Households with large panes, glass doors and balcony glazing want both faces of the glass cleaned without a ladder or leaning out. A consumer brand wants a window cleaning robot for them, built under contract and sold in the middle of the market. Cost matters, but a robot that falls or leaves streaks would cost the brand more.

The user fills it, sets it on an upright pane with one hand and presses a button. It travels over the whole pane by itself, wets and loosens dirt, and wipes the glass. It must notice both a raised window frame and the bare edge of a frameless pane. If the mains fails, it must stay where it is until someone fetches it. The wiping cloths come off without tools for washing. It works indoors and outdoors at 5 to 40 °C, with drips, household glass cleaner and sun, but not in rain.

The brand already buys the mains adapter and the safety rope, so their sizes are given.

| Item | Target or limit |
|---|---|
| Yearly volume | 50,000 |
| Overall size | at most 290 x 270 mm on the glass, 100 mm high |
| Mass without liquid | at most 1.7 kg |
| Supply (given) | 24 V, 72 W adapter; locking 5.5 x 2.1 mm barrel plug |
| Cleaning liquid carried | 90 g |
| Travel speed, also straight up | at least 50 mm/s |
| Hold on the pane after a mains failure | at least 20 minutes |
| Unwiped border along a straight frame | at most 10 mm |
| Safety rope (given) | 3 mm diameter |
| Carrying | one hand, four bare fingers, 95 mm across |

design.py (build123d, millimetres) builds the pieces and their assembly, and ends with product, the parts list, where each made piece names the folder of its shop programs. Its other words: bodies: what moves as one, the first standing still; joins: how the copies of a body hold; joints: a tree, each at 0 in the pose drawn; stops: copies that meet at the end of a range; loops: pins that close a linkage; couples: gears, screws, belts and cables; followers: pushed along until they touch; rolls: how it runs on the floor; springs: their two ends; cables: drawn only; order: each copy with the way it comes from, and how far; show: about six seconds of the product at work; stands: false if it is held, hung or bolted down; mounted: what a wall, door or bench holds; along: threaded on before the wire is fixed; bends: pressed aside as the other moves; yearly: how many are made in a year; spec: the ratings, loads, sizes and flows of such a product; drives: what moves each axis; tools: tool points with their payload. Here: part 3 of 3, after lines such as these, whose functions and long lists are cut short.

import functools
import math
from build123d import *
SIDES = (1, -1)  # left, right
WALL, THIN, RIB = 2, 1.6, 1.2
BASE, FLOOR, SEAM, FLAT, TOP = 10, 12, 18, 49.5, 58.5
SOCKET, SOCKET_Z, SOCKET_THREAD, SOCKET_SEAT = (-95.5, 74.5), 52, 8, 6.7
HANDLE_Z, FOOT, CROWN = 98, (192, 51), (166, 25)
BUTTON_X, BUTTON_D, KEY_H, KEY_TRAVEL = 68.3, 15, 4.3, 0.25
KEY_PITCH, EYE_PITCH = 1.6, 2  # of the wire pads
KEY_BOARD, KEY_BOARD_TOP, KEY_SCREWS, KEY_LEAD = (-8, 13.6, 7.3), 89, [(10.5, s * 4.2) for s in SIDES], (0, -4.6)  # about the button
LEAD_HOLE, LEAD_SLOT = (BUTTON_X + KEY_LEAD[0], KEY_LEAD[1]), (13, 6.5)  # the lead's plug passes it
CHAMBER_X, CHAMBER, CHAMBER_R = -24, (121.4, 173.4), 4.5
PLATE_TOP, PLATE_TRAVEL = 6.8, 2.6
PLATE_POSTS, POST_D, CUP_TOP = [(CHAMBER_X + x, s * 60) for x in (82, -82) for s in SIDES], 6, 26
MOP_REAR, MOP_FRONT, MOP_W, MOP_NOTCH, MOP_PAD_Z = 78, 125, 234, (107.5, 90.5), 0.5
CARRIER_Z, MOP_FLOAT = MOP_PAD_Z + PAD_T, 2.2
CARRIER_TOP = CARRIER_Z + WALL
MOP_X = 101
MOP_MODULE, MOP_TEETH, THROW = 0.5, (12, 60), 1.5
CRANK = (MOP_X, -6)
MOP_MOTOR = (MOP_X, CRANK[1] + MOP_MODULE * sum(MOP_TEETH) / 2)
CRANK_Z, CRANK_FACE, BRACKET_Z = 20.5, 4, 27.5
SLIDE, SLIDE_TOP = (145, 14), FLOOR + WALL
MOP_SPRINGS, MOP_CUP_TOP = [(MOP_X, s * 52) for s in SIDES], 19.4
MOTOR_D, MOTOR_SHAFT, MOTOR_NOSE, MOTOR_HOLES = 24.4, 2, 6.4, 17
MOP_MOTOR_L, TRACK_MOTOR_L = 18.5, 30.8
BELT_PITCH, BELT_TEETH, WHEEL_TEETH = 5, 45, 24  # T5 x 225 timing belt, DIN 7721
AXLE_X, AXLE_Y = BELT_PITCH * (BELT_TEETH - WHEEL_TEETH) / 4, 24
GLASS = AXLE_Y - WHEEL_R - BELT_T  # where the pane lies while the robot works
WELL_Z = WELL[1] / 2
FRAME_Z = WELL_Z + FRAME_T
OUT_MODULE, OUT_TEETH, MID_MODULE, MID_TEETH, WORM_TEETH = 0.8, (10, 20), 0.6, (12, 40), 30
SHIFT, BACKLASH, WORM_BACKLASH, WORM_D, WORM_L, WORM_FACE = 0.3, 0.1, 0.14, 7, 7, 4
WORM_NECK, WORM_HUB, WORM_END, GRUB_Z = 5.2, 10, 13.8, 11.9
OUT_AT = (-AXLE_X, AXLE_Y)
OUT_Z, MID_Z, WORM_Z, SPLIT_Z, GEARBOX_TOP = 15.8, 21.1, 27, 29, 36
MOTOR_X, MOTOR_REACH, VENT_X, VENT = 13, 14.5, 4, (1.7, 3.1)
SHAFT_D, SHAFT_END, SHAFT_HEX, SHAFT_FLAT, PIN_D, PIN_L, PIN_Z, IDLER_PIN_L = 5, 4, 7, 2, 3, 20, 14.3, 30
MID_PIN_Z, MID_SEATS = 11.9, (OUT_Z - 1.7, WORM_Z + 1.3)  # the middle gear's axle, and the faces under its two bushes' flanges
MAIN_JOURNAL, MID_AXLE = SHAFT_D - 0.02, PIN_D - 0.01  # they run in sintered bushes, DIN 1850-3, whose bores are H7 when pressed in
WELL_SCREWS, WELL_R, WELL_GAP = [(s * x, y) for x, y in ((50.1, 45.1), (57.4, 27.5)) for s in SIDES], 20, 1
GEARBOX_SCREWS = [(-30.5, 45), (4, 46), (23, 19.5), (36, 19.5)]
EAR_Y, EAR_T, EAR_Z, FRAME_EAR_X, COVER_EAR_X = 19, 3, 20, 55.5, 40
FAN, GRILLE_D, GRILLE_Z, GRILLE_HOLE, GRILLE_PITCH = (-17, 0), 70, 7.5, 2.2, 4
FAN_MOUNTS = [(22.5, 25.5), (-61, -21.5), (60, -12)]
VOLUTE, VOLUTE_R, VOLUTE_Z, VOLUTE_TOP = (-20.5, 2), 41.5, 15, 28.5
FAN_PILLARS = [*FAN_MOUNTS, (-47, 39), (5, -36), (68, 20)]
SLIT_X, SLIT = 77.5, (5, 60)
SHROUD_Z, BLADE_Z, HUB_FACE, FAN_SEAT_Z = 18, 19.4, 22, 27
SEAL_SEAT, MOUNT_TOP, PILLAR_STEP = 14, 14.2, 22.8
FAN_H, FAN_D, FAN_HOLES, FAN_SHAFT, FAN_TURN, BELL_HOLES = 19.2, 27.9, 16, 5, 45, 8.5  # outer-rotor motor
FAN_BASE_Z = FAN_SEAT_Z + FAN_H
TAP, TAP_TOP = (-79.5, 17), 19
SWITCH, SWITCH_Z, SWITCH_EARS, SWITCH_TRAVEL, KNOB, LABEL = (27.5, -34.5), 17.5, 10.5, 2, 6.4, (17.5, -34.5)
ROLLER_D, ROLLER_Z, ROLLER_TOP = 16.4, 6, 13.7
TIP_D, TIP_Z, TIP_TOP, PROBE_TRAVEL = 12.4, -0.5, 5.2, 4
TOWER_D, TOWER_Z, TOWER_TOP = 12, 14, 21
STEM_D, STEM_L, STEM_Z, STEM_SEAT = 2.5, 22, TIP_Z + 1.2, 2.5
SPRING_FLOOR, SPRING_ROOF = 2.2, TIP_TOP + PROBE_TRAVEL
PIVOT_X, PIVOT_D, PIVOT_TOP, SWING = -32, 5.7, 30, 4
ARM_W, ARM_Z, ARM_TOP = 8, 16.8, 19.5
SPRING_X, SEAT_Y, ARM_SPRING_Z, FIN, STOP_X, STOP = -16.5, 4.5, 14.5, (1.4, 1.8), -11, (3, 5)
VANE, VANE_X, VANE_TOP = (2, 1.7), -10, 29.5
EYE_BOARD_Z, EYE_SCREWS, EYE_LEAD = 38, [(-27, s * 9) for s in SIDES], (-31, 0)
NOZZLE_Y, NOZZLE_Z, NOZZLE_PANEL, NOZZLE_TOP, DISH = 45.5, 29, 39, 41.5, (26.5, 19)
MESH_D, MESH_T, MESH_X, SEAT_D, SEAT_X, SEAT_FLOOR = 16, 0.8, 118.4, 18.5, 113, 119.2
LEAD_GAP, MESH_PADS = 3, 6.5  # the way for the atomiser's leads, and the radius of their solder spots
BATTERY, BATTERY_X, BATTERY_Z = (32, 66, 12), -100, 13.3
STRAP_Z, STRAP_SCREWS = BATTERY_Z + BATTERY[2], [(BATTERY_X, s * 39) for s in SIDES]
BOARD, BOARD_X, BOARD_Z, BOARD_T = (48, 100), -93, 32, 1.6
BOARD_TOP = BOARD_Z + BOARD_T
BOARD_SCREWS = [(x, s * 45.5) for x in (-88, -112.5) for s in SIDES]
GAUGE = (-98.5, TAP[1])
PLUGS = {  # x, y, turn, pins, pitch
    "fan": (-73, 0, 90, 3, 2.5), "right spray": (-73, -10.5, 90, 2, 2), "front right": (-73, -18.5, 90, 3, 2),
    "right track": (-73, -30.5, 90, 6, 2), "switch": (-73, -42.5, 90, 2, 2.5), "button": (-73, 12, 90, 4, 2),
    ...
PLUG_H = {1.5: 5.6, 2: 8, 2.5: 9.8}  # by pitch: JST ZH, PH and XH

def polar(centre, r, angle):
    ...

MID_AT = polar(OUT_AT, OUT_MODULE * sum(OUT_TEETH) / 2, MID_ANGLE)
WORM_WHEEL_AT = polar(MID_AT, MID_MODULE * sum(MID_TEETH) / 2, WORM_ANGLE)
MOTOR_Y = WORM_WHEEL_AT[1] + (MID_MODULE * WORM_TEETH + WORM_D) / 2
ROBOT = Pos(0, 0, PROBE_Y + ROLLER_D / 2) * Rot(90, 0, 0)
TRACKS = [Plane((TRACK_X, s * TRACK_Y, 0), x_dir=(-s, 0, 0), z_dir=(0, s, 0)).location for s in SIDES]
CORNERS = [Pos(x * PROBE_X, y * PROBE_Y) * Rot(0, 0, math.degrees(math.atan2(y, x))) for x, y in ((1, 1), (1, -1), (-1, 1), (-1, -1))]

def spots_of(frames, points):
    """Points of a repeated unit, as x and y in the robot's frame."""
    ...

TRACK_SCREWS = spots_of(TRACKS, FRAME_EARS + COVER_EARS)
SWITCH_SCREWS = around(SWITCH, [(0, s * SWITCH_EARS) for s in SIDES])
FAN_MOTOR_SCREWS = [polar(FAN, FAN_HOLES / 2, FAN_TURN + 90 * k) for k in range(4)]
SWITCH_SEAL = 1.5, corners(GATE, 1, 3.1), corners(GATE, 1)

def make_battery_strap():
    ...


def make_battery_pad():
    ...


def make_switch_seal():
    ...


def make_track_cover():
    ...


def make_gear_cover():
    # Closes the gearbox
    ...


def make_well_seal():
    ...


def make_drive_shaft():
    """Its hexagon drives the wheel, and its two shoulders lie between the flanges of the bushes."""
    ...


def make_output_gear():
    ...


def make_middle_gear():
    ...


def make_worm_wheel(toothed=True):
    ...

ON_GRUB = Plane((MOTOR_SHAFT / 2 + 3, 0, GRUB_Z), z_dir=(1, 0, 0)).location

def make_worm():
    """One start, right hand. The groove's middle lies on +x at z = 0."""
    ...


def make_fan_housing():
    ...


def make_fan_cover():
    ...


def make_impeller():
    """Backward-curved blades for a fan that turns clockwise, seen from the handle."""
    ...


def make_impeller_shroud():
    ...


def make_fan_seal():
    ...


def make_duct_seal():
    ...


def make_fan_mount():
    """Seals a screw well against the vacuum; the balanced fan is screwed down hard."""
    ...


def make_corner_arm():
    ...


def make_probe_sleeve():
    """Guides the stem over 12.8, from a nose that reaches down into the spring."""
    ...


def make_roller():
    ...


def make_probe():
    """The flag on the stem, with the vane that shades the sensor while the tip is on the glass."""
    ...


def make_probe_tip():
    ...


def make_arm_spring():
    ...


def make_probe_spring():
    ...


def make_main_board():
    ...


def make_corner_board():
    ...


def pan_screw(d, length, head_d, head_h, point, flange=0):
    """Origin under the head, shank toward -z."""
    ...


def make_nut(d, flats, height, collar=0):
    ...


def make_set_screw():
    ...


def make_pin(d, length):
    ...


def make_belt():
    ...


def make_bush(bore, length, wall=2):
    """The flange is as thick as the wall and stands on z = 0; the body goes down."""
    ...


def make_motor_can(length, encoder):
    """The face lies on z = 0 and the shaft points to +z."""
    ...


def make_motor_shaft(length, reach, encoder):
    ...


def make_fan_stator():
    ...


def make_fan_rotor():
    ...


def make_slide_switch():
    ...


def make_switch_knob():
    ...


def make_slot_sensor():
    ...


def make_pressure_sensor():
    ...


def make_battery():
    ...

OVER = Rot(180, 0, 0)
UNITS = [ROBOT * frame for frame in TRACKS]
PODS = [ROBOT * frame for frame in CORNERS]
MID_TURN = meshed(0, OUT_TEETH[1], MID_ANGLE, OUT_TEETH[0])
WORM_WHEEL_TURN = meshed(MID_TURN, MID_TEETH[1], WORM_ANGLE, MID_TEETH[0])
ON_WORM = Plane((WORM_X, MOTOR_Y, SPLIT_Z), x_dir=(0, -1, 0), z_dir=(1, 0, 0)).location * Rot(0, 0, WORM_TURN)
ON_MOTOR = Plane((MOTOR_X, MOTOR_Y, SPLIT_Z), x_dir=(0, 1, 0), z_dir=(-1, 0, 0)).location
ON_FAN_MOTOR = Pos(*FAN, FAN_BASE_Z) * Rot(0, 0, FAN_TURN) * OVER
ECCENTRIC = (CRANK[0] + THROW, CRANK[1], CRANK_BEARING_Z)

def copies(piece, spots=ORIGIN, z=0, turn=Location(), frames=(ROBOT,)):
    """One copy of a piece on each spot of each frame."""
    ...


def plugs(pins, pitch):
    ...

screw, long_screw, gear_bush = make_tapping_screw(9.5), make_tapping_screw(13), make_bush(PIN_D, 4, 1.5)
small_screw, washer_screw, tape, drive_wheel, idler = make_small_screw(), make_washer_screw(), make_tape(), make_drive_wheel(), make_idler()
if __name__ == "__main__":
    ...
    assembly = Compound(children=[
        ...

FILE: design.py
        *copies(make_track_cover(), frames=UNITS),  # Track cover
        *copies(make_well_seal(), [(0, AXLE_Y)], -WELL_Z, frames=UNITS),  # Well seal
        *copies(make_gear_cover(), frames=UNITS),  # Gear cover
        *copies(screw, WELL_SCREWS, -FRAME_Z, OVER, UNITS),  # Track cover screw
        *copies(long_screw, GEARBOX_SCREWS, GEARBOX_TOP, frames=UNITS),  # Gear cover screw
        *copies(screw, TRACK_SCREWS, EAR_Y + EAR_T),  # Track screw
        *copies(make_belt(), [(0, AXLE_Y)], frames=UNITS),  # Belt
        *[unit * Pos(*OUT_AT) * turn * drive_wheel for unit in UNITS for turn in (Location(), OVER)],  # Drive wheel
        *[unit * Pos(AXLE_X, AXLE_Y) * Rot(0, 0, 180 / WHEEL_TEETH) * turn * idler for unit in UNITS for turn in (Location(), OVER)],  # Idler
        *copies(make_pin(SHAFT_D, IDLER_PIN_L), [(AXLE_X, AXLE_Y)], -IDLER_PIN_L / 2, frames=UNITS),  # Idler pin
        *copies(make_drive_shaft(), [OUT_AT], frames=UNITS),  # Drive shaft
        *copies(make_bush(SHAFT_D, 5), [OUT_AT], WELL_Z, OVER, UNITS),  # Main bush
        *copies(make_bush(SHAFT_END, 4), [OUT_AT], -WELL_Z, frames=UNITS),  # End bush
        *copies(make_output_gear(), [OUT_AT], frames=UNITS),  # Output gear
        *copies(make_middle_gear(), [MID_AT], 0, Rot(0, 0, MID_TURN), UNITS),  # Middle gear
        *copies(make_worm_wheel(), [WORM_WHEEL_AT], 0, Rot(0, 0, WORM_WHEEL_TURN), UNITS),  # Worm wheel
        *copies(make_pin(PIN_D, PIN_L), [WORM_WHEEL_AT], PIN_Z, frames=UNITS),  # Gear pin
        *copies(make_pin(MID_AXLE, PIN_L), [MID_AT], MID_PIN_Z, frames=UNITS),  # Middle axle
        *[unit * Pos(*MID_AT, z) * turn * gear_bush for unit in UNITS for z, turn in zip(MID_SEATS, (Location(), OVER))],  # Gear bush
        *copies(make_worm(), turn=ON_WORM, frames=UNITS),  # Worm
        *copies(make_set_screw(), turn=ON_WORM * ON_GRUB, frames=UNITS),  # Worm screw
        *copies(make_motor_can(TRACK_MOTOR_L, True), turn=ON_MOTOR, frames=UNITS),  # Track motor
        *copies(make_motor_shaft(TRACK_MOTOR_L, MOTOR_REACH, True), turn=ON_MOTOR, frames=UNITS),  # Track motor shaft
        ROBOT * Pos(*FAN, FLOOR) * make_fan_seal(),  # Fan seal-1
        ROBOT * Pos(SLIT_X, 0, FLOOR) * make_duct_seal(),  # Duct seal-1
        *copies(make_fan_mount(), FAN_MOUNTS, MOUNT_TOP),  # Fan mount
        ROBOT * make_fan_housing(),  # Fan housing-1
        *copies(screw, FAN_MOUNTS, VOLUTE_Z - 2.5, OVER),  # Fan mount screw
        ROBOT * make_fan_cover(),  # Fan cover-1
        *copies(small_screw, FAN_PILLARS, VOLUTE_TOP + THIN),  # Fan cover screw
        ROBOT * ON_FAN_MOTOR * make_fan_stator(),  # Fan stator-1
        ROBOT * ON_FAN_MOTOR * make_fan_rotor(),  # Fan rotor-1
        *copies(pan_screw(3, 5, 5.6, 2.4, 0.35), FAN_MOTOR_SCREWS, FAN_BASE_Z + WALL),  # Fan motor screw
        ROBOT * Pos(*FAN) * make_impeller(),  # Impeller-1
        ROBOT * Pos(*FAN) * make_impeller_shroud(),  # Impeller shroud-1
        ROBOT * Pos(*FAN, HUB_FACE) * OVER * make_nut(FAN_SHAFT, 8, 4.7, 1.5),  # Impeller nut-1
        *copies(make_corner_arm(), frames=PODS),  # Corner arm
        *copies(washer_screw, [(PIVOT_X, 0)], PIVOT_TOP, frames=PODS),  # Pivot screw
        *copies(make_arm_spring(), [(SPRING_X, -SEAT_Y)], ARM_SPRING_Z, Rot(-90, 0, 0), PODS),  # Arm spring
        *copies(make_probe_sleeve(), frames=PODS),  # Probe sleeve
        *copies(make_roller(), frames=PODS),  # Roller
        *copies(make_probe(), frames=PODS),  # Probe
        *copies(make_pin(STEM_D, STEM_L), z=STEM_Z, frames=PODS),  # Probe stem
        *copies(make_probe_tip(), frames=PODS),  # Probe tip
        *copies(make_probe_spring(), z=SPRING_FLOOR, frames=PODS),  # Probe spring
        *copies(make_corner_board(), z=EYE_BOARD_Z + BOARD_T, turn=OVER, frames=PODS),  # Corner board
        *copies(make_slot_sensor(), [(VANE_X, 0)], EYE_BOARD_Z, OVER, PODS),  # Slot sensor
        *copies(small_screw, EYE_SCREWS, EYE_BOARD_Z + BOARD_T, frames=PODS),  # Corner board screw
        ROBOT * Pos(*SWITCH, SWITCH_Z) * make_slide_switch(),  # Battery switch-1
        ROBOT * Pos(SWITCH[0], SWITCH[1] - SWITCH_TRAVEL / 2, SWITCH_Z) * make_switch_knob(),  # Switch knob-1
        ROBOT * Pos(*SWITCH, SWITCH_Z - SWITCH_SEAL[0]) * make_switch_seal(),  # Switch seal-1
        *copies(small_screw, SWITCH_SCREWS, SWITCH_Z + 0.6),  # Switch screw
        ROBOT * Pos(BATTERY_X, 0, FLOOR) * make_battery_pad(),  # Battery pad-1
        ROBOT * Pos(BATTERY_X, 0, BATTERY_Z) * make_battery(),  # Battery-1
        ROBOT * make_battery_strap(),  # Battery strap-1
        *copies(screw, STRAP_SCREWS, STRAP_Z + WALL),  # Strap screw
        ROBOT * Pos(0, 0, BOARD_Z) * make_main_board(),  # Main board-1
        *copies(screw, BOARD_SCREWS, BOARD_TOP),  # Main board screw
        ROBOT * Pos(*GAUGE, BOARD_TOP) * make_pressure_sensor(),  # Pressure sensor-1
        *plugs(2, 1.5),  # Plug ZH2
        *plugs(2, 2),  # Plug PH2
        *plugs(3, 2),  # Plug PH3
        *plugs(4, 2),  # Plug PH4
        *plugs(6, 2),  # Plug PH6
        *plugs(2, 2.5),  # Plug XH2
        *plugs(3, 2.5),  # Plug XH3
        *plugs(4, 2.5),  # Plug XH4
    ])


# ---------------------------------------------------------------- product


def at(x, y, z, frame=ROBOT):
    return [round(v, 3) for v in (frame * Pos(x, y, z)).position]


def way(x, y, z, frame=ROBOT):
    return [round(v, 5) for v in ((frame * Pos(x, y, z)).position - frame.position).normalized()]


def some(name, count, group=0):
    """The names of count copies: the first so many, or a later group of them."""
    return [f"{name}-{group * count + k + 1}" for k in range(count)]


def made(name, material, finish, **more):
    return {name: {"folder": name.lower().replace(" ", "_"), "material": material, "finish": finish, **more}}


def bought(names, what, **more):
    return {name: {"bought": what, **more} for name in names.split(", ")}


def thread(male, d, pitch, start, end):
    return {"male": male, "d": d, "pitch": pitch, "from": list(start), "to": list(end)}


def joint(name, kind, on, point, axis, frame=ROBOT, **more):
    return {"name": name, "type": kind, "on": on, "moves": name, "at": at(*point, frame), "axis": way(*axis, frame), **more}


def put(names, source=None, travel=30, frame=ROBOT):
    step = {"put": [names] if isinstance(names, str) else names}
    return {**step, "from": way(*source, frame), "travel": travel} if source else step


def group(name, *steps):
    return {"group": name, "steps": list(steps)}


def lead(d, points, finish="black PVC"):
    """A cable along straight runs, whose corners are bent to a little over three diameters."""
    points = [Vector(p) for p in points]
    runs = [(b - a).normalized() for a, b in zip(points, points[1:])]
    through = [(points[0], runs[0])]
    for corner, before, after in zip(points[1:], runs, runs[1:]):
        back = 3.05 * d * math.tan(math.radians(before.get_angle(after)) / 2)
        through += [(corner - before * back, before), (corner + after * back, after)]
    through.append((points[-1], runs[-1]))
    kept = [through[0], *[b for a, b in zip(through, through[1:]) if (b[0] - a[0]).length > 0.05]]
    return {"d": d, "finish": finish, "through": [["frame", at(*p), way(*v)] for p, v in kept]}


def harness(d, colours, points, spread):
    """Cores side by side along one way. On its last run they lie spread apart, to reach their terminals."""
    cores = []
    for k, colour in enumerate(colours):
        share = k - (len(colours) - 1) / 2
        aside, apart = Vector(1, 1, 1) * 0.75 * d * share, Vector(spread) * share
        path = [Vector(points[0]) + Vector(aside.X, aside.Y), *[Vector(p) + aside for p in points[1:-2]], *[Vector(p) + apart for p in points[-2:]]]
        cores.append(lead(d, path, f"{colour} PVC"))
    return cores


def from_plug(name, height):
    x, y, _, _, pitch = PLUGS[name]
    return [(x, y, BOARD_TOP + PLUG_H[pitch]), (x, y, height)]


def to_corner(k):
    x, y = spots_of(CORNERS, [EYE_LEAD])[k]
    return [(x, y, 45.5), (x, y, EYE_BOARD_Z + BOARD_T)]


def to_track(k, x, across, up, back):
    """The last run, from x to a point so far behind a track motor's can."""
    end = (TRACKS[k] * ON_MOTOR * Pos(up, across, -TRACK_MOTOR_L - back)).position
    return [(x, end.Y, end.Z), tuple(end)]


def to_nozzle(s):
    x = (MESH_X + SEAT_FLOOR + 0.5) / 2
    return [(70, s * 26, 44), (x, s * 26, 44), (x, s * NOZZLE_Y, 44), (x, s * NOZZLE_Y, NOZZLE_Z + MESH_PADS)]


def slack(y, across, z):
    """A loop that lies over the fan's duct, so that the shell can stand on its left edge beside the chassis while it is plugged in."""
    return [(8, y, 50), (20, y, z), (62, y, z), (62, y + across, z), (4, y + across, z), (4, y + 2 * across, z), (50, y + 2 * across, z)]


def driven(angle):
    """Both drive wheels turned so far, and the way that the robot has come."""
    ratio = WORM_TEETH * MID_TEETH[1] / MID_TEETH[0] * OUT_TEETH[1] / OUT_TEETH[0]
    return {"left rotor": ratio * angle, "right rotor": ratio * angle, "roll": round(angle / 360 * WHEEL_TEETH * BELT_PITCH)}


UP, DOWN, AHEAD, ACROSS = (0, 0, 1), (0, 0, -1), (1, 0, 0), (0, 1, 0)
HANDS = ("left", "right")
PLACES = ("front left", "front right", "rear left", "rear right")
PLUG_COPIES = [f"Plug {kind}-{k + 1}" for kind, count in (("ZH2", 1), ("PH2", 2), ("PH3", 4), ("PH4", 1), ("PH6", 2), ("XH2", 1), ("XH3", 2), ("XH4", 1)) for k in range(count)]
BLACK, GLOSS, GREY, TEAL, WHITE = "#1e1e1f plastic", "#0c0c0d plastic", "#77787a paint", "#35a3a6 plastic", "white plastic"
TRACK_MOTOR = "brushed DC motor 370, 24 V, 6000 rpm, 8 mN m, with Hall encoder"
MOP_MOTOR_NAME = "brushed DC motor 310, 24 V, 6000 rpm, 2 mN m, knurled shaft"
FAN_MOTOR = "brushless outrunner fan motor 28 x 19, 4 poles, 6 slots, 0.6 ohm a phase, 1200 KV, shaft 5, 24 V, 48 W"
KEY = "tactile switch 6 x 6 x 4.3, surface mount, 5 N"
SLIDE_SWITCH = "sealed panel slide switch SPST, 30 V 3 A, 2 mm travel, with detent"

pieces = {
    **made("Chassis", "PC-ABS", BLACK), **made("Top shell", "PC-ABS", BLACK), **made("Round cover", "PC", GLOSS),
    **made("Handle", "PC-ABS", BLACK), **made("Handle liner", "PC-ABS", BLACK), **made("Handle trim", "ABS", GREY),
    **made("Button", "PC", "#6fe3e0 plastic"), **made("Rope anchor", "stainless steel 304", "blackened steel"),
    **made("Left tank", "ABS", WHITE), **made("Right tank", "ABS", WHITE), **made("Left tank lid", "ABS", BLACK), **made("Right tank lid", "ABS", BLACK),
    **made("Filler cap", "silicone", TEAL), **made("Nozzle plate", "PC-ABS", BLACK), **made("Nozzle seat", "silicone", WHITE),
    **made("Nozzle ring", "silicone", "black rubber"), **made("Tank felt", "felt", "white felt"), **made("Pad plate", "PC-ABS", BLACK),
    **made("Main pad", "fabric", "#45a5ab fabric"), **made("Mop pad", "fabric", "#45a5ab fabric"),
    **made("Main pad core", "foam", "#45a5ab foam"), **made("Mop pad core", "foam", "#45a5ab foam"),  # airtight closed-cell sheet, sold with loop fabric on its back
    **made("Skirt", "rubber EPDM", "black rubber"), **made("Plate spring", "stainless steel 304", "stainless steel"),
    **made("Mop carrier", "PC-ABS", BLACK), **made("Mop slide", "acetal (POM)", WHITE), **made("Mop guide", "PA6", WHITE),
    **made("Mop spring", "stainless steel 304", "stainless steel"), **made("Neck seal", "foam", "dark grey foam"),
    **made("Mop bracket", "PA6-GF30", "grey plastic"), **made("Mop pinion", "PA6", WHITE), **made("Crank gear", "acetal (POM)", WHITE),
    **made("Crank pin", "stainless steel 304", "stainless steel"), **made("Well seal", "foam", "dark grey foam"), **made("Switch seal", "foam", "dark grey foam"),
    **made("Track gasket", "foam", "dark grey foam"), **made("Track frame", "PA6-GF30", BLACK), **made("Track cover", "PA6-GF30", BLACK),
    **made("Gear cover", "PA6-GF30", "grey plastic"),
    **made("Drive wheel", "acetal (POM)", BLACK), **made("Idler", "acetal (POM)", BLACK), **made("Drive shaft", "stainless steel 303", "stainless steel"),
    **made("Output gear", "sintered steel", "steel"), **made("Middle gear", "sintered steel", "steel"),
    **made("Worm wheel", "acetal (POM)", WHITE),
    **made("Worm", "brass C360", "brass", threads=[thread(False, 2, 0.4, (WORM_D / 2 + MID_MODULE, 0, GRUB_Z), (MOTOR_SHAFT / 2, 0, GRUB_Z))]),
    **made("Fan seal", "foam", "dark grey foam"), **made("Duct seal", "foam", "dark grey foam"), **made("Fan mount", "rubber EPDM", "black rubber"),
    **made("Fan housing", "ABS", BLACK), **made("Fan cover", "PC-ABS", BLACK),
    **made("Impeller", "PC-ABS", BLACK), **made("Impeller shroud", "PC-ABS", BLACK),
    **made("Corner arm", "acetal (POM)", BLACK), **made("Probe sleeve", "acetal (POM)", BLACK), **made("Roller", "PA6", BLACK),
    **made("Probe", "PA6", BLACK), **made("Probe tip", "PA6", BLACK),
    **made("Arm spring", "stainless steel 304", "stainless steel"), **made("Probe spring", "stainless steel 304", "stainless steel"),
    **made("Battery pad", "foam", "dark grey foam"), **made("Battery strap", "PC-ABS", "grey plastic"),
    **made("Main board", "FR4", "green"), **made("Corner board", "FR4", "green"), **made("Button board", "FR4", "green"),
    **bought("Case screw, Tank screw, Bracket screw, Track cover screw, Track screw, Strap screw, Main board screw", "TAPPING 2.9x9.5"),
    **bought("Fan mount screw", "TAPPING 2.9x9.5", material="stainless steel", finish="blackened steel"),
    **bought("Handle screw, Gear cover screw", "TAPPING 2.9x13"),
    **bought("Liner screw, Button board screw, Guide screw, Corner board screw, Switch screw, Fan cover screw", "TAPPING 2.2x6.5"),
    **bought("Plate screw, Pivot screw, Carrier screw", "washer-head thread-forming screw 2.9 x 6.5", material="steel", finish="zinc steel", grams=0.9, threads=[thread(True, 2.9, -1.1, (0, 0, 0), (0, 0, -6.5))]),
    **bought("Mop motor screw", "ISO7045 M2x4"), **bought("Worm screw", "ISO4026 M2x3"),
    # Bought with a nylon locking patch (DIN 267-28) and driven dry, since compound cracks the fan cover; the patch isn't drawn
    **bought("Fan motor screw", "ISO7045 M3x5"),
    **bought("Impeller nut", "ISO7040 M5"), **bought("Socket nut", "ISO4035 M8x1"),
    **bought("Idler pin", "ISO2338 5x30", material="stainless steel", finish="stainless steel"), **bought("Probe stem", "ISO2338 2.5x22", material="stainless steel", finish="stainless steel"),
    **bought("Belt", "endless timing belt T5 x 225, 15 wide, aramid cords, with a ground rubber facing of 2.8", material="rubber", finish="#333335 rubber", grams=17.5),
    **bought("Gear pin", "hardened dowel pin 3 m6 x 20, steel, ISO 8734", material="hardened steel, 60 HRC", finish="ground steel", grams=1.1),
    **bought("Middle axle", "hardened and ground steel shaft 3 f7 x 20", material="hardened steel, 60 HRC", finish="ground steel", grams=1.1),
    **bought("Gear bush", "flanged sintered bush 3 x 6 x 4, flange 9 x 1.5", material="sintered bronze SINT-A50, oil-soaked", finish="bronze", grams=0.9),
    **bought("Crank pin clip", "push-on retaining clip for a 3 mm shaft", material="stainless spring steel", finish="stainless steel", grams=0.13),
    **bought("Crank bearing inner ring, Crank bearing outer ring", "BEARING 688"),
    **bought("Main bush", "flanged sintered bush 5 x 9 x 5, flange 13 x 2", material="sintered bronze SINT-A50, oil-soaked", finish="bronze", grams=2.4),
    **bought("End bush", "flanged sintered bush 4 x 8 x 4, flange 12 x 2", material="sintered bronze SINT-A50, oil-soaked", finish="bronze", grams=1.8),
    **bought("Track motor", TRACK_MOTOR, material="steel", finish="zinc steel", grams=52),
    **bought("Track motor shaft", TRACK_MOTOR, material="steel", finish="steel", grams=2.5),
    **bought("Mop motor", MOP_MOTOR_NAME, material="steel", finish="zinc steel", grams=27,
             threads=[thread(False, 2, 0.4, (s * MOTOR_HOLES / 2, 0, 0), (s * MOTOR_HOLES / 2, 0, -3)) for s in SIDES]),
    **bought("Mop motor shaft", MOP_MOTOR_NAME, material="steel", finish="steel", grams=0.7),
    **bought("Fan stator", FAN_MOTOR, material="copper on silicon steel", finish="copper", grams=18.5,
             threads=[thread(False, 3, 0.5, (*polar((0, 0), FAN_HOLES / 2, 90 * k), 0), (*polar((0, 0), FAN_HOLES / 2, 90 * k), 3.5)) for k in range(4)]),
    **bought("Fan rotor", FAN_MOTOR, material="aluminium and steel", finish="grey anodised", grams=14.5, threads=[thread(True, FAN_SHAFT, 0.8, (0, 0, FAN_H), (0, 0, FAN_H + 13))]),
    **bought("DC socket", "DC barrel socket, panel 5.5 x 2.1, M8, locking, 24 V 5 A", material="brass", finish=BLACK, grams=3, threads=[thread(True, SOCKET_THREAD, 1, (0, 0, 0), (0, 0, -7))]),
    **bought("Key switch", KEY, material="pa6", finish=BLACK, grams=0.25), **bought("Key plunger", KEY, material="pom", finish="grey plastic", grams=0.03),
    **bought("Battery switch", SLIDE_SWITCH, material="steel", finish="zinc steel", grams=2.5), **bought("Switch knob", SLIDE_SWITCH, material="pom", finish=BLACK, grams=0.5),
    **bought("Battery", "lithium-ion battery pack 14.8 V 500 mAh, with protection board and thermistor", material="lithium cells", finish="blue plastic", grams=62),
    **bought("Atomiser", "piezo mesh atomiser disc 16 mm, 108 kHz, 1.5 W", material="stainless steel", finish="dark grey steel", grams=0.6),
    **bought("Wick", "fibre wick 7 x 50", material="felt", finish="white felt", grams=0.5),
    **bought("Vent patch", "watertight vent membrane on a self-adhesive polyester ring, 8 mm", material="polyester", finish=WHITE, grams=0.02),
    **bought("Pad tape, Mop tape", "low-profile moulded hook tape 16 x 70 x 0.8, self-adhesive", material="nylon fabric", finish="black fabric", grams=0.6),
    **bought("Slot sensor", "slotted optical sensor ITR9608, 5 mm gap", material="PC", finish=BLACK, grams=0.6),
    **bought("Pressure sensor", "gauge pressure sensor, -10 to 0 kPa, 3.3 V, I2C, port 3 mm", material="PPS", finish=BLACK, grams=0.4),
    **{f"Plug {kind}{pins}": {"bought": f"JST {kind} board socket with plug, {pins} pins, {amps} A a contact", "material": "PA66", "finish": WHITE, "grams": 0.2 * pins}
       for kind, amps, sizes in (("ZH", 1, (2,)), ("PH", 2, (2, 3, 4, 6)), ("XH", 3, (2, 3, 4))) for pins in sizes},
}

bodies = {
    "frame": ["Chassis-1"],
    "fan": ["Fan rotor-1", "Impeller-1", "Impeller shroud-1", "Impeller nut-1"],
    "mop crank": ["Crank gear-1", "Crank bearing inner ring-1"], "mop bearing": ["Crank bearing outer ring-1"], "mop rotor": ["Mop motor shaft-1", "Mop pinion-1"],
    "mop": ["Mop slide-1"], "mop float": ["Mop carrier-1", "Mop pad-1", "Mop pad core-1", *some("Mop tape", 2), *some("Carrier screw", 2)],
    "pad plate": ["Pad plate-1", "Main pad-1", "Main pad core-1", *some("Pad tape", 4), *some("Plate screw", 4)],
    "button": ["Button-1"], "key": ["Key plunger-1"], "switch": ["Switch knob-1"],
}
joints = [
    joint("fan", "hinge", "frame", (*FAN, FAN_SEAT_Z), DOWN),
    joint("mop crank", "hinge", "frame", (*CRANK, CRANK_Z), UP),
    joint("mop rotor", "hinge", "frame", (*MOP_MOTOR, CRANK_Z), UP),
    joint("mop bearing", "hinge", "mop crank", ECCENTRIC, UP),
    joint("mop", "slide", "frame", (*CRANK, SLIDE_TOP), ACROSS, range=[-THROW, THROW]),
    joint("mop float", "slide", "mop", (MOP_X, 0, SLIDE_TOP), UP, range=[0, MOP_FLOAT]),
    joint("pad plate", "slide", "frame", (CHAMBER_X, 0, PLATE_TOP), UP, range=[0, PLATE_TRAVEL]),
    joint("button", "slide", "frame", (BUTTON_X, 0, HANDLE_Z), DOWN, range=[0, KEY_TRAVEL]),
    joint("key", "slide", "frame", (BUTTON_X, 0, KEY_BOARD_TOP + KEY_H), DOWN, range=[0, KEY_TRAVEL]),
    joint("switch", "slide", "frame", (*SWITCH, SWITCH_Z), ACROSS, range=[0, SWITCH_TRAVEL], holds_by=["Switch knob-1", "Battery switch-1"]),
]
couples = [{"follows": "mop rotor", "drive": "mop crank", "ratio": -MOP_TEETH[1] / MOP_TEETH[0], "between": ["Mop pinion-1", "Crank gear-1"]}]
drives = [
    # 21000 rpm is 700 Hz on four poles, and 1.6 A a phase; the driver gives 1000 Hz, 2 A and 3 A peak.
    # 2800 Pa puts 68 N on the tracks, 18 N on the main pad, 3 N on the mop and 3 N on the probes.
    # On the battery, 14 W give 14000 rpm and 1250 Pa: 24 N on the tracks and 17 N on the rest hold 19 N on wet glass, against a weight of 15.5 N.
    {"joint": "fan", "by": ["Fan stator-1", "Fan rotor-1"], "rated": 0.016, "peak": 0.02, "speed": 126000, "brake": False},
    # 20 strokes a second, 6 N at mid stroke; pad and slide drag about 3 N
    {"joint": "mop crank", "by": ["Mop motor-1", "Mop motor shaft-1"], "rated": 0.009, "peak": 0.027, "speed": 7200, "brake": False},
]
stops = [
    {"joint": "pad plate", "at": 0, "between": ["Plate screw-1", "Chassis-1"]}, {"joint": "pad plate", "at": PLATE_TRAVEL, "between": ["Pad plate-1", "Chassis-1"]},
    {"joint": "mop float", "at": 0, "between": ["Carrier screw-1", "Mop slide-1"]}, {"joint": "mop float", "at": MOP_FLOAT, "between": ["Mop carrier-1", "Chassis-1"]},
]
springs = [{"copy": f"Plate spring-{k + 1}", "from": ["pad plate", at(*spot, PLATE_TOP)], "to": ["frame", at(*spot, CUP_TOP - WALL)]} for k, spot in enumerate(PLATE_POSTS)]
springs += [{"copy": f"Mop spring-{k + 1}", "from": ["mop float", at(*spot, CARRIER_TOP)], "to": ["mop", at(*spot, MOP_CUP_TOP - RIB)]} for k, spot in enumerate(MOP_SPRINGS)]
joins = [
    ["Round cover-1", "Top shell-1", "snap"], ["Handle trim-1", "Handle-1", "glue"], ["Key switch-1", "Button board-1", "solder"],
    ["Impeller shroud-1", "Impeller-1", "weld"],  # shroud and tank lids are drawn standing on the ridges that the ultrasonic horn melts down
    ["Skirt-1", "Chassis-1", "glue"], ["Switch seal-1", "Battery switch-1", "glue"],
    ["Mop pinion-1", "Mop motor shaft-1", "press"], ["Crank pin-1", "Mop bracket-1", "press"], ["Crank pin clip-1", "Crank pin-1", "clamp"],
    ["Crank bearing inner ring-1", "Crank gear-1", "press"],
    ["Fan seal-1", "Chassis-1", "glue"], ["Duct seal-1", "Chassis-1", "glue"], ["Battery pad-1", "Chassis-1", "glue"],
    *[[name, "Main board-1", "solder"] for name in ["Pressure sensor-1", *PLUG_COPIES]],
    ["Main pad-1", "Main pad core-1", "sew"], ["Mop pad-1", "Mop pad core-1", "sew"],
    *[[name, other, how] for name in some("Pad tape", 4) for other, how in (("Pad plate-1", "glue"), ("Main pad core-1", "sew"))],
    *[[name, other, how] for name in some("Mop tape", 2) for other, how in (("Mop carrier-1", "glue"), ("Mop pad core-1", "sew"))],
]
units, pods, tanks = [], [], []

for k, (hand, side, unit) in enumerate(zip(HANDS, SIDES, UNITS)):
    n, track, bushes, wheels, idlers = k + 1, f"{hand} track", some("Gear bush", 2, k), some("Drive wheel", 2, k), some("Idler", 2, k)
    bodies |= {
        track: [*wheels, f"Drive shaft-{n}", f"Output gear-{n}"], f"{hand} idler": idlers,
        f"{hand} middle gear": [f"Middle gear-{n}", f"Middle axle-{n}"], f"{hand} worm wheel": [f"Worm wheel-{n}"], f"{hand} rotor": [f"Track motor shaft-{n}", f"Worm-{n}", f"Worm screw-{n}"],
    }
    axles = ((track, OUT_AT, 0), (f"{hand} idler", (AXLE_X, AXLE_Y), 0), (f"{hand} middle gear", MID_AT, MID_Z), (f"{hand} worm wheel", WORM_WHEEL_AT, SPLIT_Z))
    joints += [joint(name, "hinge", "frame", (*spot, z), (0, 0, side), unit) for name, spot, z in axles]
    joints += [joint(f"{hand} rotor", "hinge", "frame", (MOTOR_X, MOTOR_Y, SPLIT_Z), (side, 0, 0), unit)]
    couples += [
        {"follows": f"{hand} worm wheel", "drive": f"{hand} rotor", "ratio": 1 / WORM_TEETH, "between": [f"Worm wheel-{n}", f"Worm-{n}"]},
        {"follows": f"{hand} middle gear", "drive": f"{hand} worm wheel", "ratio": -MID_TEETH[0] / MID_TEETH[1], "between": [f"Middle gear-{n}", f"Worm wheel-{n}"]},
        {"follows": track, "drive": f"{hand} middle gear", "ratio": -OUT_TEETH[0] / OUT_TEETH[1], "between": [f"Output gear-{n}", f"Middle gear-{n}"]},
        {"follows": f"{hand} idler", "drive": track, "between": [idlers[0], wheels[0]], "belt": f"Belt-{n}"},
    ]
    # The gearbox is packed with 1.5 g of synthetic PTFE grease: the worm runs at a friction of 0.08 and passes half its power, and at rest (0.12) it locks. The grease isn't drawn
    # The track is the driven axis: 0.52 N m, 0.84 at the peak, 180 degrees a second. A worm that locks itself can't follow, so the drive stands at the rotor
    drives += [{"joint": f"{hand} rotor", "by": [f"Track motor-{n}", f"Track motor shaft-{n}"], "rated": 0.008, "peak": 0.013, "speed": 36000, "brake": False}]
    joins += [
        *[[name, f"Track frame-{n}", "press"] for name in (f"Main bush-{n}", bushes[0])],
        [f"End bush-{n}", f"Track cover-{n}", "press"], [bushes[1], f"Gear cover-{n}", "press"], [*wheels, "press"], [*idlers, "press"],
        [f"Output gear-{n}", f"Drive shaft-{n}", "glue"], [f"Middle gear-{n}", f"Middle axle-{n}", "glue"],  # retaining compound; the shaft's flat carries the torque
        [f"Well seal-{n}", f"Track cover-{n}", "glue"], [f"Track gasket-{n}", "Chassis-1", "glue"],
    ]
    units += [
        group(f"{hand} well cover", put(f"Track cover-{n}"), put([f"End bush-{n}", f"Well seal-{n}"], UP, 10, unit)),
        group(f"{hand} gear cover", put(f"Gear cover-{n}"), put(bushes[1], DOWN, 10, unit)),
        group(f"{hand} middle gear", put(f"Middle gear-{n}"), put(f"Middle axle-{n}", UP, 20, unit)),
        group(f"{hand} motor", put([f"Track motor-{n}", f"Track motor shaft-{n}"]), put(f"Worm-{n}", (-1, 0, 0), 20, unit), put(f"Worm screw-{n}", AHEAD, 6, unit * ON_WORM)),
        group(
            track, put(f"Track frame-{n}"), put([f"Main bush-{n}", f"Idler pin-{n}"], DOWN, 35, unit), put([f"Gear pin-{n}", bushes[0]], UP, 25, unit),
            put(f"Drive shaft-{n}", DOWN, 45, unit), put([wheels[0], idlers[0]], DOWN, 35, unit), put(f"Belt-{n}", DOWN, 30, unit), put([wheels[1], idlers[1]], DOWN, 25, unit),
            put(f"@{hand} well cover", DOWN, 15, unit), put(some("Track cover screw", 4, k), DOWN, 15, unit),
            put(f"Output gear-{n}", UP, 20, unit), put(f"@{hand} middle gear", UP, 25, unit), put(f"Worm wheel-{n}", UP, 20, unit),
            put(f"@{hand} motor", UP, 25, unit), put(f"@{hand} gear cover", UP, 20, unit), put(some("Gear cover screw", 4, k), UP, 20, unit),
        ),
    ]
    tray, lid = f"{hand.title()} tank-1", f"{hand.title()} tank lid-1"
    joins += [
        [lid, tray, "weld"], [f"Vent patch-{n}", lid, "glue"], [f"Neck seal-{n}", lid, "glue"], [f"Nozzle plate-{n}", f"Nozzle seat-{n}", "press"],
        *[[f"{name}-{n}", tray, "press"] for name in ("Tank felt", "Nozzle seat")],
        [f"Filler cap-{n}", lid, "snap"],
    ]
    tanks += [
        group(
            f"{hand} tank", put(tray), put(f"Tank felt-{n}", UP, 30), put(lid, UP, 10), put([f"Vent patch-{n}", f"Neck seal-{n}"], UP, 10), put(f"Wick-{n}", AHEAD, 55),
            put(f"Nozzle seat-{n}", AHEAD, 12), put(f"Atomiser-{n}", AHEAD, 8), put(f"Nozzle ring-{n}", AHEAD, 8), put(f"Nozzle plate-{n}", AHEAD, 15),
        ),
    ]

for k, (place, pod) in enumerate(zip(PLACES, PODS)):
    n, arm, probe, roller = k + 1, f"{place} arm", f"{place} probe", f"{place} roller"
    bodies |= {arm: [f"Corner arm-{n}", f"Probe sleeve-{n}"], probe: [f"Probe-{n}", f"Probe stem-{n}", f"Probe tip-{n}"], roller: [f"Roller-{n}"]}
    joints += [
        joint(arm, "hinge", "frame", (PIVOT_X, 0, ARM_Z), UP, pod, range=[-SWING, SWING]),
        joint(probe, "slide", arm, (0, 0, TOWER_Z), UP, pod, range=[0, PROBE_TRAVEL]),
        joint(roller, "hinge", arm, (0, 0, ROLLER_TOP - 1), UP, pod),
    ]
    stops += [{"joint": arm, "at": s * SWING, "between": [f"Corner arm-{n}", "Chassis-1"]} for s in SIDES]
    stops += [{"joint": probe, "at": 0, "between": [f"Probe-{n}", f"Probe sleeve-{n}"]}, {"joint": probe, "at": PROBE_TRAVEL, "between": [f"Probe tip-{n}", f"Probe sleeve-{n}"]}]
    springs += [
        {"copy": f"Probe spring-{n}", "from": [probe, at(0, 0, SPRING_FLOOR, pod)], "to": [arm, at(0, 0, SPRING_ROOF, pod)]},
        {"copy": f"Arm spring-{n}", "from": ["frame", at(SPRING_X, -SEAT_Y, ARM_SPRING_Z, pod)], "to": [arm, at(SPRING_X, SEAT_Y, ARM_SPRING_Z, pod)], "window": True},
    ]
    joins += [
        [f"Probe sleeve-{n}", f"Corner arm-{n}", "press"], *[[f"{name}-{n}", f"Probe stem-{n}", "press"] for name in ("Probe", "Probe tip")],
        [f"Slot sensor-{n}", f"Corner board-{n}", "solder"],
    ]
    pods += [
        group(f"{place} probe", put(f"Probe-{n}"), put(f"Probe stem-{n}", DOWN, 10)),
        group(
            f"{place} corner", put(f"Probe sleeve-{n}"), put(f"Roller-{n}", UP, 15), put(f"Corner arm-{n}", UP, 15), put(f"@{place} probe", UP, 28),
            put(f"Probe spring-{n}", DOWN, 15), put(f"Probe tip-{n}", DOWN, 10),
        ),
        group(f"{place} sensor", put(f"Corner board-{n}"), put(f"Slot sensor-{n}", DOWN, 10)),
    ]

order = [
    *units, *pods, *tanks,
    group("impeller", put("Impeller-1"), put("Impeller shroud-1", DOWN, 10)),
    group("fan top", put("Fan cover-1"), put(["Fan stator-1", "Fan rotor-1"], DOWN, 30), put(some("Fan motor screw", 4), UP, 10), put("@impeller", DOWN, 20), put("Impeller nut-1", DOWN, 15)),
    group("fan", put("Fan housing-1"), put("@fan top", UP, 25), put(some("Fan cover screw", 6), UP, 12)),
    group("crank", put("Crank gear-1"), put(["Crank bearing inner ring-1", "Crank bearing outer ring-1"], DOWN, 10)),
    group("mop drive", put("Mop bracket-1"), put(["Mop motor-1", "Mop motor shaft-1"], UP, 15), put(some("Mop motor screw", 2), DOWN, 12), put("Mop pinion-1", DOWN, 10),
          put("Crank pin-1", UP, 22), put("@crank", DOWN, 15), put("Crank pin clip-1", DOWN, 6)),
    group("carrier", put("Mop carrier-1"), put(some("Mop spring", 2), UP, 12), put(some("Mop tape", 2), DOWN, 5)),
    *[group(name.lower(), put(f"{name} core-1"), put(f"{name}-1", DOWN, 10)) for name in ("Main pad", "Mop pad")],
    group("battery switch", put(["Battery switch-1", "Switch knob-1"]), put("Switch seal-1", DOWN, 12)),
    group("main board", put("Main board-1"), put(["Pressure sensor-1", *PLUG_COPIES], UP, 10)),
    group("button board", put("Button board-1"), put(["Key switch-1", "Key plunger-1"], UP, 8)),
    group("handle", put("Handle-1"), put("@button board", DOWN, 38), put(some("Button board screw", 2), DOWN, 38), put("Handle liner-1", DOWN, 20),
          put(some("Liner screw", 2), DOWN, 20), put("Button-1", UP, 10), put("Handle trim-1", UP, 10)),
    group("shell", put("Top shell-1"), put("Round cover-1", UP, 12), put("@handle", UP, 10), put(some("Handle screw", 4), DOWN, 20), put("DC socket-1", UP, 25),
          put("Socket nut-1", DOWN, 35), put("@left tank", DOWN, 40), put("@right tank", DOWN, 40), put(some("Tank screw", 4), DOWN, 40)),
    put("Chassis-1"), put([*some("Track gasket", 2), "Fan seal-1", "Duct seal-1", *some("Fan mount", 3), "Battery pad-1"], UP, 35),
    put("@left track", UP, 45), put("@right track", UP, 45), put(some("Track screw", 8), UP, 45),
    put("@fan", UP, 45), put(some("Fan mount screw", 3), DOWN, 20),
    put(some("Arm spring", 4), UP, 35), *[put(f"@{place} corner", UP, 45) for place in PLACES], put(some("Pivot screw", 4), UP, 35),
    *[put(f"@{place} sensor", UP, 20) for place in PLACES], put(some("Corner board screw", 8), UP, 15),
    put("Mop slide-1", UP, 30), put(some("Mop guide", 2), UP, 20), put(some("Guide screw", 2), UP, 20),
    put("@carrier", DOWN, 20), put(some("Carrier screw", 2), UP, 20), put("@mop drive", UP, 25), put(some("Bracket screw", 4), UP, 30),
    put("Skirt-1", DOWN, 12), put(some("Plate spring", 4), DOWN, 30), put("Pad plate-1", DOWN, 30), put(some("Plate screw", 4), UP, 30),
    put("@battery switch", UP, 45), put(some("Switch screw", 2), UP, 40),
    put("Battery-1", UP, 30), put("Battery strap-1", UP, 20), put(some("Strap screw", 2), UP, 20), put("Rope anchor-1", UP, 15),
    put("@main board", UP, 25), put(some("Main board screw", 4), UP, 20),
    put("@shell", UP, 50), put(some("Case screw", 8), DOWN, 45),
    put(some("Filler cap", 2), UP, 15), put(some("Pad tape", 4), DOWN, 8), put("@main pad", DOWN, 10), put("@mop pad", DOWN, 10),
]

# Rails
#   VIN   24 V 3 A from the adapter, by the 5 A socket, two cores and two 3 A contacts a pole, and a 4 A fuse against shorts.
#         Cleaning takes 2.9 A. While a track pushes on the frame, mop and spray pause: 2 + 2 x 0.46 + 0.05 = 3 A.
#   VBAT  14.8 V 500 mAh from the battery, by the battery lead, a 3 A fuse and the slide switch.
#         A four-cell charger on VIN gives 0.27 A up to 16.8 V, within 1%, and ends the charge; it rests while the fan runs.
#         The controller measures the battery behind fuse and switch, and starts the fan only above 15.6 V.
#   VM    the higher of the two, through two diodes: 24 V 3 A, or 14.8 V 1 A while only the fan runs.
#   3V3   0.5 A from a step-down converter on VM.
# Loads and inputs, each on the lead of its name
#   Fan motor, 2 A from VM at most, 3 A peak in a phase: three-phase driver, three cores.
#   Track motors, 0.3 A, limited to 0.46 A: a bridge driver each on VM, two cores; their encoders to the controller on 3V3, four cores.
#   Mop motor, 0.1 A and 0.3 A peak: transistor on VM, two cores. Atomisers: half a bridge and a series coil each, two cores.
#   Corner sensors: 3V3, signal and ground. Pressure sensor: on the board, with a silicone tube to the chamber.
#   Button and its lamp: four cores. It is the stop button: the controller switches tracks, mop and spray off, and keeps the fan on.
# A bead of hot-melt relieves each soldered end, and the tube is pushed over its nipples; leads and tube are drawn to the tips
PAIR, THREE, FOUR = ("red", "black"), ("red", "yellow", "black"), ("red", "yellow", "green", "black")
EYE_PADS = [Vector(way(*ACROSS, frame)) * EYE_PITCH for frame in CORNERS]
cables = [
    *harness(1.1, ("red", "red", "black", "black"), [*from_plug("inlet", 49.5), (-105, 30, 49.5), (-105, -10, 49.5), (-115, -10, 47), (-115, 46, 44),  # the loop lets the shell be laid aside
                                                    (SOCKET[0], 58, SOCKET_Z - 12), (*SOCKET, SOCKET_Z - 12)], (1.3, 0, 0)),
    *harness(1.1, THREE, [*from_plug("battery", 51), (-66, -36.5, 51), (-66, -36.5, 21), (-76, -27, 21), (BATTERY_X + BATTERY[0] / 2, -27, 21)], (0, 2, 0)),
    *harness(1.2, ("red", "red"), [*from_plug("switch", 51), (8, -42.5, 51), (*SWITCH, 51), (*SWITCH, SWITCH_Z + 10)], (0, 4, 0)),
    *harness(1.2, ("blue", "yellow", "black"), [*from_plug("fan", 51), (-56, 0, 51), (-42, 0, FAN_BASE_Z - 1.7), (FAN[0] - 12, 0, FAN_BASE_Z - 1.7)], (0, 1.25, 0)),
    *harness(1, PAIR, [*from_plug("left track", 49.5), (-86, 60, 49.5), *to_track(0, -86, 0, 0, 3)], (0, 0, 18)),
    *harness(1, PAIR, [*from_plug("right track", 50.5), (46, -30.5, 50.5), (46, -60, 50.5), *to_track(1, 46, 0, 0, 3)], (0, 0, 18)),
    *harness(0.7, FOUR, [*from_plug("left track", 46), (-90, 60, 46), *to_track(0, -90, 7.5, 5, 2.6)], (0, 0, 0.9)),
    *harness(0.7, FOUR, [*from_plug("right track", 47), (42, -30.5, 47), (42, -60, 47), *to_track(1, 42, 7.5, 5, 2.6)], (0, 0, 0.9)),
    *harness(1, PAIR, [*from_plug("mop", 50.5), (80, 21.5, 50.5), (MOP_X, 22, 50), (MOP_X, MOP_MOTOR[1] + 1, 50)], (18, 0, 0)),
    *harness(0.8, ("blue", "black"), [*from_plug("left spray", 50), *slack(29, -7, 41), *to_nozzle(1)], (0, 1, 0)),
    *harness(0.8, ("blue", "black"), [*from_plug("right spray", 50), *slack(-10.5, -7, 41), *to_nozzle(-1)], (0, 1, 0)),
    *harness(0.8, THREE, [*from_plug("front left", 50), (52, 37.5, 50), (52, 97, 46), (88, 97, 46), *to_corner(0)], EYE_PADS[0]),
    *harness(0.8, THREE, [*from_plug("front right", 50), (52, -18.5, 52), (52, -97, 46), (88, -97, 46), *to_corner(1)], EYE_PADS[1]),
    *harness(0.8, THREE, [*from_plug("rear left", 46.5), (-108, 62, 45), (-108, 82, 45), *to_corner(2)], EYE_PADS[2]),
    *harness(0.8, THREE, [*from_plug("rear right", 47.5), *to_corner(3)], EYE_PADS[3]),
    *harness(0.7, FOUR, [*from_plug("button", 50.5), *slack(12, -7.5, 36), (*LEAD_HOLE, 36), (*LEAD_HOLE, KEY_BOARD_TOP - BOARD_T)], (KEY_PITCH, 0, 0)),
    lead(3, [(*TAP, TAP_TOP), (*TAP, 51.5), (*GAUGE, 51.5), (*GAUGE, BOARD_TOP + 8.5)], "white silicone"),
]

product = {
    "name": "Window cleaning robot",
    "yearly": 50000,
    "pieces": pieces,
    "bodies": bodies,
    "joins": joins,
    "joints": joints,
    "stops": stops,
    "couples": couples,
    "loops": [{"between": ["mop", "mop bearing"], "type": "slot", "at": at(*ECCENTRIC), "axis": way(*UP), "along": way(*AHEAD)}],
    "followers": [{"joint": "key", "between": ["Key plunger-1", "Button-1"], "toward": -1}],
    "bends": [["Skirt-1", "Pad plate-1"]],
    "springs": springs,
    "drives": drives,
    "tools": [{"on": "Mop pad-1", "at": at(MOP_X, 0, MOP_PAD_Z), "payload_kg": 0.09}],  # the payload is the water, which lies in the tanks over the mop
    "cables": cables,
    "order": order,
    "rolls": {"along": way(*AHEAD), "wheels": [["front right roller", "Roller-2"], ["rear right roller", "Roller-4"]]},
    "stands": False,
    "mounted": some("Belt", 2),  # nothing is fastened: the vacuum presses the belts on the pane
    "show": [
        {"move": {"button": KEY_TRAVEL}, "seconds": 0.3},
        {"move": {"button": 0, "fan": 720, "pad plate": GLASS, "mop float": GLASS - MOP_PAD_Z, **{f"{place} probe": GLASS - TIP_Z for place in PLACES}}, "seconds": 1},
        {"move": {"fan": 3600, **driven(540), "mop crank": 2880}, "seconds": 3, "steady": True},
        {"move": {"fan": 3960, "front left arm": SWING, "front right arm": -SWING}, "seconds": 0.4, "steady": True},
        {"move": {"fan": 5400, **driven(300), "mop crank": 4320, "front left arm": 0, "front right arm": 0}, "seconds": 1.5, "steady": True},
    ],
    "spec": {
        "size": [258, 99, 241], "grams": 1490, "volts": 24, "watts": 72,
        "flows": [{"of": "air", "bar": 0.028, "in": at(*FAN, FLOOR), "out": at(SLIT_X, 0, FLOOR), "bore": 4}],
    },
}
